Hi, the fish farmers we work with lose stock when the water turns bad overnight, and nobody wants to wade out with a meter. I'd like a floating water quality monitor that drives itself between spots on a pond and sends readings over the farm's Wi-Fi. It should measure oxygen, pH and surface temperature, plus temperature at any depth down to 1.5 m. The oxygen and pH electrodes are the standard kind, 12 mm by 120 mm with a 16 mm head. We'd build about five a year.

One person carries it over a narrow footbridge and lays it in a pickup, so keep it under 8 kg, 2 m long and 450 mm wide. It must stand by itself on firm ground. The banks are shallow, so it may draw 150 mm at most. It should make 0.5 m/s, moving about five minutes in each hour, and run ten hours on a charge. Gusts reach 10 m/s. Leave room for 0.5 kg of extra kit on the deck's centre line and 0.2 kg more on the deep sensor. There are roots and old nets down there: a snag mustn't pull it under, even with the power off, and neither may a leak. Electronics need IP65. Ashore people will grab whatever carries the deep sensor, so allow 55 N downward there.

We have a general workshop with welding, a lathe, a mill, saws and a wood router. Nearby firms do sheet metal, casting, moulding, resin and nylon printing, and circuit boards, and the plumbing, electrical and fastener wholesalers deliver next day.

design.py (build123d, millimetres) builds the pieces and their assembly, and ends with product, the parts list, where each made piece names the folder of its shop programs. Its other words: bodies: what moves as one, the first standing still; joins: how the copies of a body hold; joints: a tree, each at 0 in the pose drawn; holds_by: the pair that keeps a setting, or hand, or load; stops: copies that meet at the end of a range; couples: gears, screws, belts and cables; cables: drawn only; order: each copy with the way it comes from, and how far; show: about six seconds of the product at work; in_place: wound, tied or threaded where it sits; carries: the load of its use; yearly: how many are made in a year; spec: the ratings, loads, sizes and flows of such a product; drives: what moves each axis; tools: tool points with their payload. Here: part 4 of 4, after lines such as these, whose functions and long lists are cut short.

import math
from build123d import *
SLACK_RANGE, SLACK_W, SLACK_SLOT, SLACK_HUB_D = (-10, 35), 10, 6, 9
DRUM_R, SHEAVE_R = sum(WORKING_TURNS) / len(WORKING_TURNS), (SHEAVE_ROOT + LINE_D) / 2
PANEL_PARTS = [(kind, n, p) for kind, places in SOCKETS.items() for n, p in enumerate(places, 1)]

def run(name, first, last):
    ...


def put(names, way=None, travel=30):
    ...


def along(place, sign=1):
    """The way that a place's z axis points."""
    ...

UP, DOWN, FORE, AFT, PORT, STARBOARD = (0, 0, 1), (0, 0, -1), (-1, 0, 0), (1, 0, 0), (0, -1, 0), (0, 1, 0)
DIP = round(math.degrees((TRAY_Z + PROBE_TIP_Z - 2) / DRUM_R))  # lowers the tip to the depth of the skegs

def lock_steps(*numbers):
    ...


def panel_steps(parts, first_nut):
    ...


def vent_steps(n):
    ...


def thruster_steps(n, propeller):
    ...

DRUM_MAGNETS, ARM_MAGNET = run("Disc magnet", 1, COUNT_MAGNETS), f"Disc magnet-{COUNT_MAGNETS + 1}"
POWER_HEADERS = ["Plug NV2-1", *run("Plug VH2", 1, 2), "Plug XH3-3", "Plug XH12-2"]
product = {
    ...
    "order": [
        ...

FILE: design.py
        {"group": "power box", "steps": [
            put("Power box-1"), {"group": "battery frame", "steps": [put("Power chassis-1"), put(run("Insert", 1, 2), UP, 10)]},
            put("@battery frame", UP, 90), put(run("Tapping screw", 38, 43), UP, 90), *panel_steps(PANEL_PARTS[4:], 7), *vent_steps(2),
            put("Charge socket-1", STARBOARD), put("Panel nut-2", PORT, 25), put("Fuse holder-1", STARBOARD, 40), put("Panel nut-1", PORT, 40),
            {"group": "power stage", "steps": [put("Power board-1"), put(POWER_HEADERS, UP, 10)]},
            put("@power stage", UP, 90), put(run("Tapping screw", 17, 20), UP, 90),
            {"put": ["Main switch-1"], "path": [[0, -45, 0], [0, 0, 60]]}, put("Switch boot-1", STARBOARD)]},
        put("@power box", UP),
        put(run("Box screw", 1, 8), UP, 90), put(run("Washer M4", 1, 8), DOWN), put(run("Lock nut M4", 1, 8), DOWN),
        {"group": "port thruster", "steps": thruster_steps(1, "Port propeller-1")}, put("@port thruster", STARBOARD, 60),
        {"group": "starboard thruster", "steps": thruster_steps(2, "Starboard propeller-1")}, put("@starboard thruster", PORT, 60),
        {"put": run("Hose clip", 1, 4), "in_place": "opened"},
        {"group": "fixed probes", "steps": [
            put("Probe holder-1"), put(run("Probe guard", 1, 2), DOWN, 45), put(run("Guard plug", 1, 2), DOWN, 10),
            put(["Oxygen probe-1", "pH probe-1"], UP, 150), *lock_steps(1, 2)]},
        put("@fixed probes", PORT, 60), {"put": ["Hose clip-5"], "in_place": "opened"},
        {"group": "surface sensor", "steps": [put("Sensor clip-1"), put("Surface probe-1", UP, 85), *lock_steps(3)]},
        put("@surface sensor", PORT), put("Cable clip-1", UP), {"put": ["Cable tie-1"], "in_place": "tied"},
        {"group": "winch", "steps": [
            put("Winch hood-1"), put("Drum switch-1", STARBOARD, 25), put("Slack switch-1", AFT, 35), put("Winch pedestal-1", DOWN), put(run("Tapping screw", 23, 26), DOWN),
            put(["Winch motor-1", "Winch shaft-1"], STARBOARD), put(run("Gearbox screw", 1, 4), PORT, 60),
            put("Motor shroud-1", UP, 50), put(run("Tapping screw", 30, 31), STARBOARD, 40),
            put(["Limiter hub-1", "Limiter case-1"], PORT, 60),
            {"group": "reel", "steps": [
                put("Winch cover-1"), put("Stator O-ring-1", STARBOARD, 35), put(["Slip ring stator-1", "Slip ring rotor-1"], STARBOARD, 40), put("Ring grommet-1", PORT, 10),
                {"group": "spool", "steps": [
                    put("Drum-1"), put("Drum bush-1", PORT, 10), put(DRUM_MAGNETS, STARBOARD, 15),
                    {"put": ["Drum potting-1"], "in_place": "poured"}, {"put": ["Wound cable-1"], "in_place": "wound"}]},
                put("@spool", STARBOARD, 35)]},
            put("@reel", PORT, 60), put(run("Tapping screw", 27, 29), PORT, 15),
            put("Jib plate-1", PORT), put(run("Jib screw", 1, 6), PORT), put(run("Jib spacer", 1, 2), STARBOARD), put("Sheave-1", STARBOARD),
            {"group": "feeler", "steps": [put("Slack arm-1"), put("Rider-1", STARBOARD, 15), put(ARM_MAGNET, AFT, 10)]}, put("@feeler", STARBOARD),
            {"group": "jib tip", "steps": [put("Fairlead-1"), put("Home switch-1", AFT, 20)]}, put("@jib tip", STARBOARD),
            put("Jib plate-2", STARBOARD), put(run("Lock nut M3", 9, 14), STARBOARD, 10)]},
        {"group": "bow shelf", "steps": [
            put("Shelf-1"), put("@winch", UP), put(run("Wood screw", 17, 20), DOWN, 35), put("Terminal block-1", PORT, 50), put("Tapping screw-44", UP, 15)]},
        put("@bow shelf", FORE, 120), put(run("Wood screw", 13, 16), DOWN, 35),
        {"group": "depth probe", "steps": [put("Depth probe-1"), put("Sinker-1", DOWN, 80), {"put": ["Potting-1"], "in_place": "poured"}, put("Home magnet-1", UP, 10)]},
        put("@depth probe", DOWN),
        *[put(f"{kind} plug-{n}", along(p), 10) for kind, n, p in PANEL_PARTS],
        put("Battery pad-1", UP, 90), put("Battery-1", UP, 90), put("Battery strap-1", UP, 60), put(run("Strap screw", 1, 2), UP, 60), put("Battery plug-1", UP, 60),
        put(run("Lid gasket", 1, 2), UP), put(run("Lid", 1, 2), UP), put(run("Lid screw", 1, 8), UP),
    ],
    "show": [
        {"move": {"port propeller": 1440, "starboard propeller": -1440}, "seconds": 1.5, "steady": True},  # to the station
        {"move": {"winch": DIP, "sheave": DIP * DRUM_R / SHEAVE_R}, "seconds": 1.7},  # the probe goes down
        {"move": {"slack arm": SLACK_RANGE[1]}, "seconds": 0.3},  # it lands, and the winch stops
        {"move": {"slack arm": 0}, "seconds": 0.3},  # the cable is taken in until it is taut, and the probe reads
        {"move": {"winch": 0, "sheave": 0}, "seconds": 1.4},
        {"move": {"port propeller": 2520, "starboard propeller": -360}, "seconds": 1, "steady": True},  # it turns on the spot
    ],
    "carries": [{"on": ["Deck-1"], "newtons": 5}],
    # 7 kg and a mean of 6 W are estimates
    "spec": {
        "grams": 7000, "volts": 14.4, "watts": 6, "run_hours": 10, "use": "outdoor, wet",
        "ip": 65,  # of the two boxes; the winch is only sheltered, and the thrusters and probes run under water
        "loads": [{"on": "Sheave-1", "newtons": 55, "way": DOWN}],  # a hand's pull on the jib ashore; afloat the limiter holds the cable's pull under 7 N while line is left on the drum
    },
}
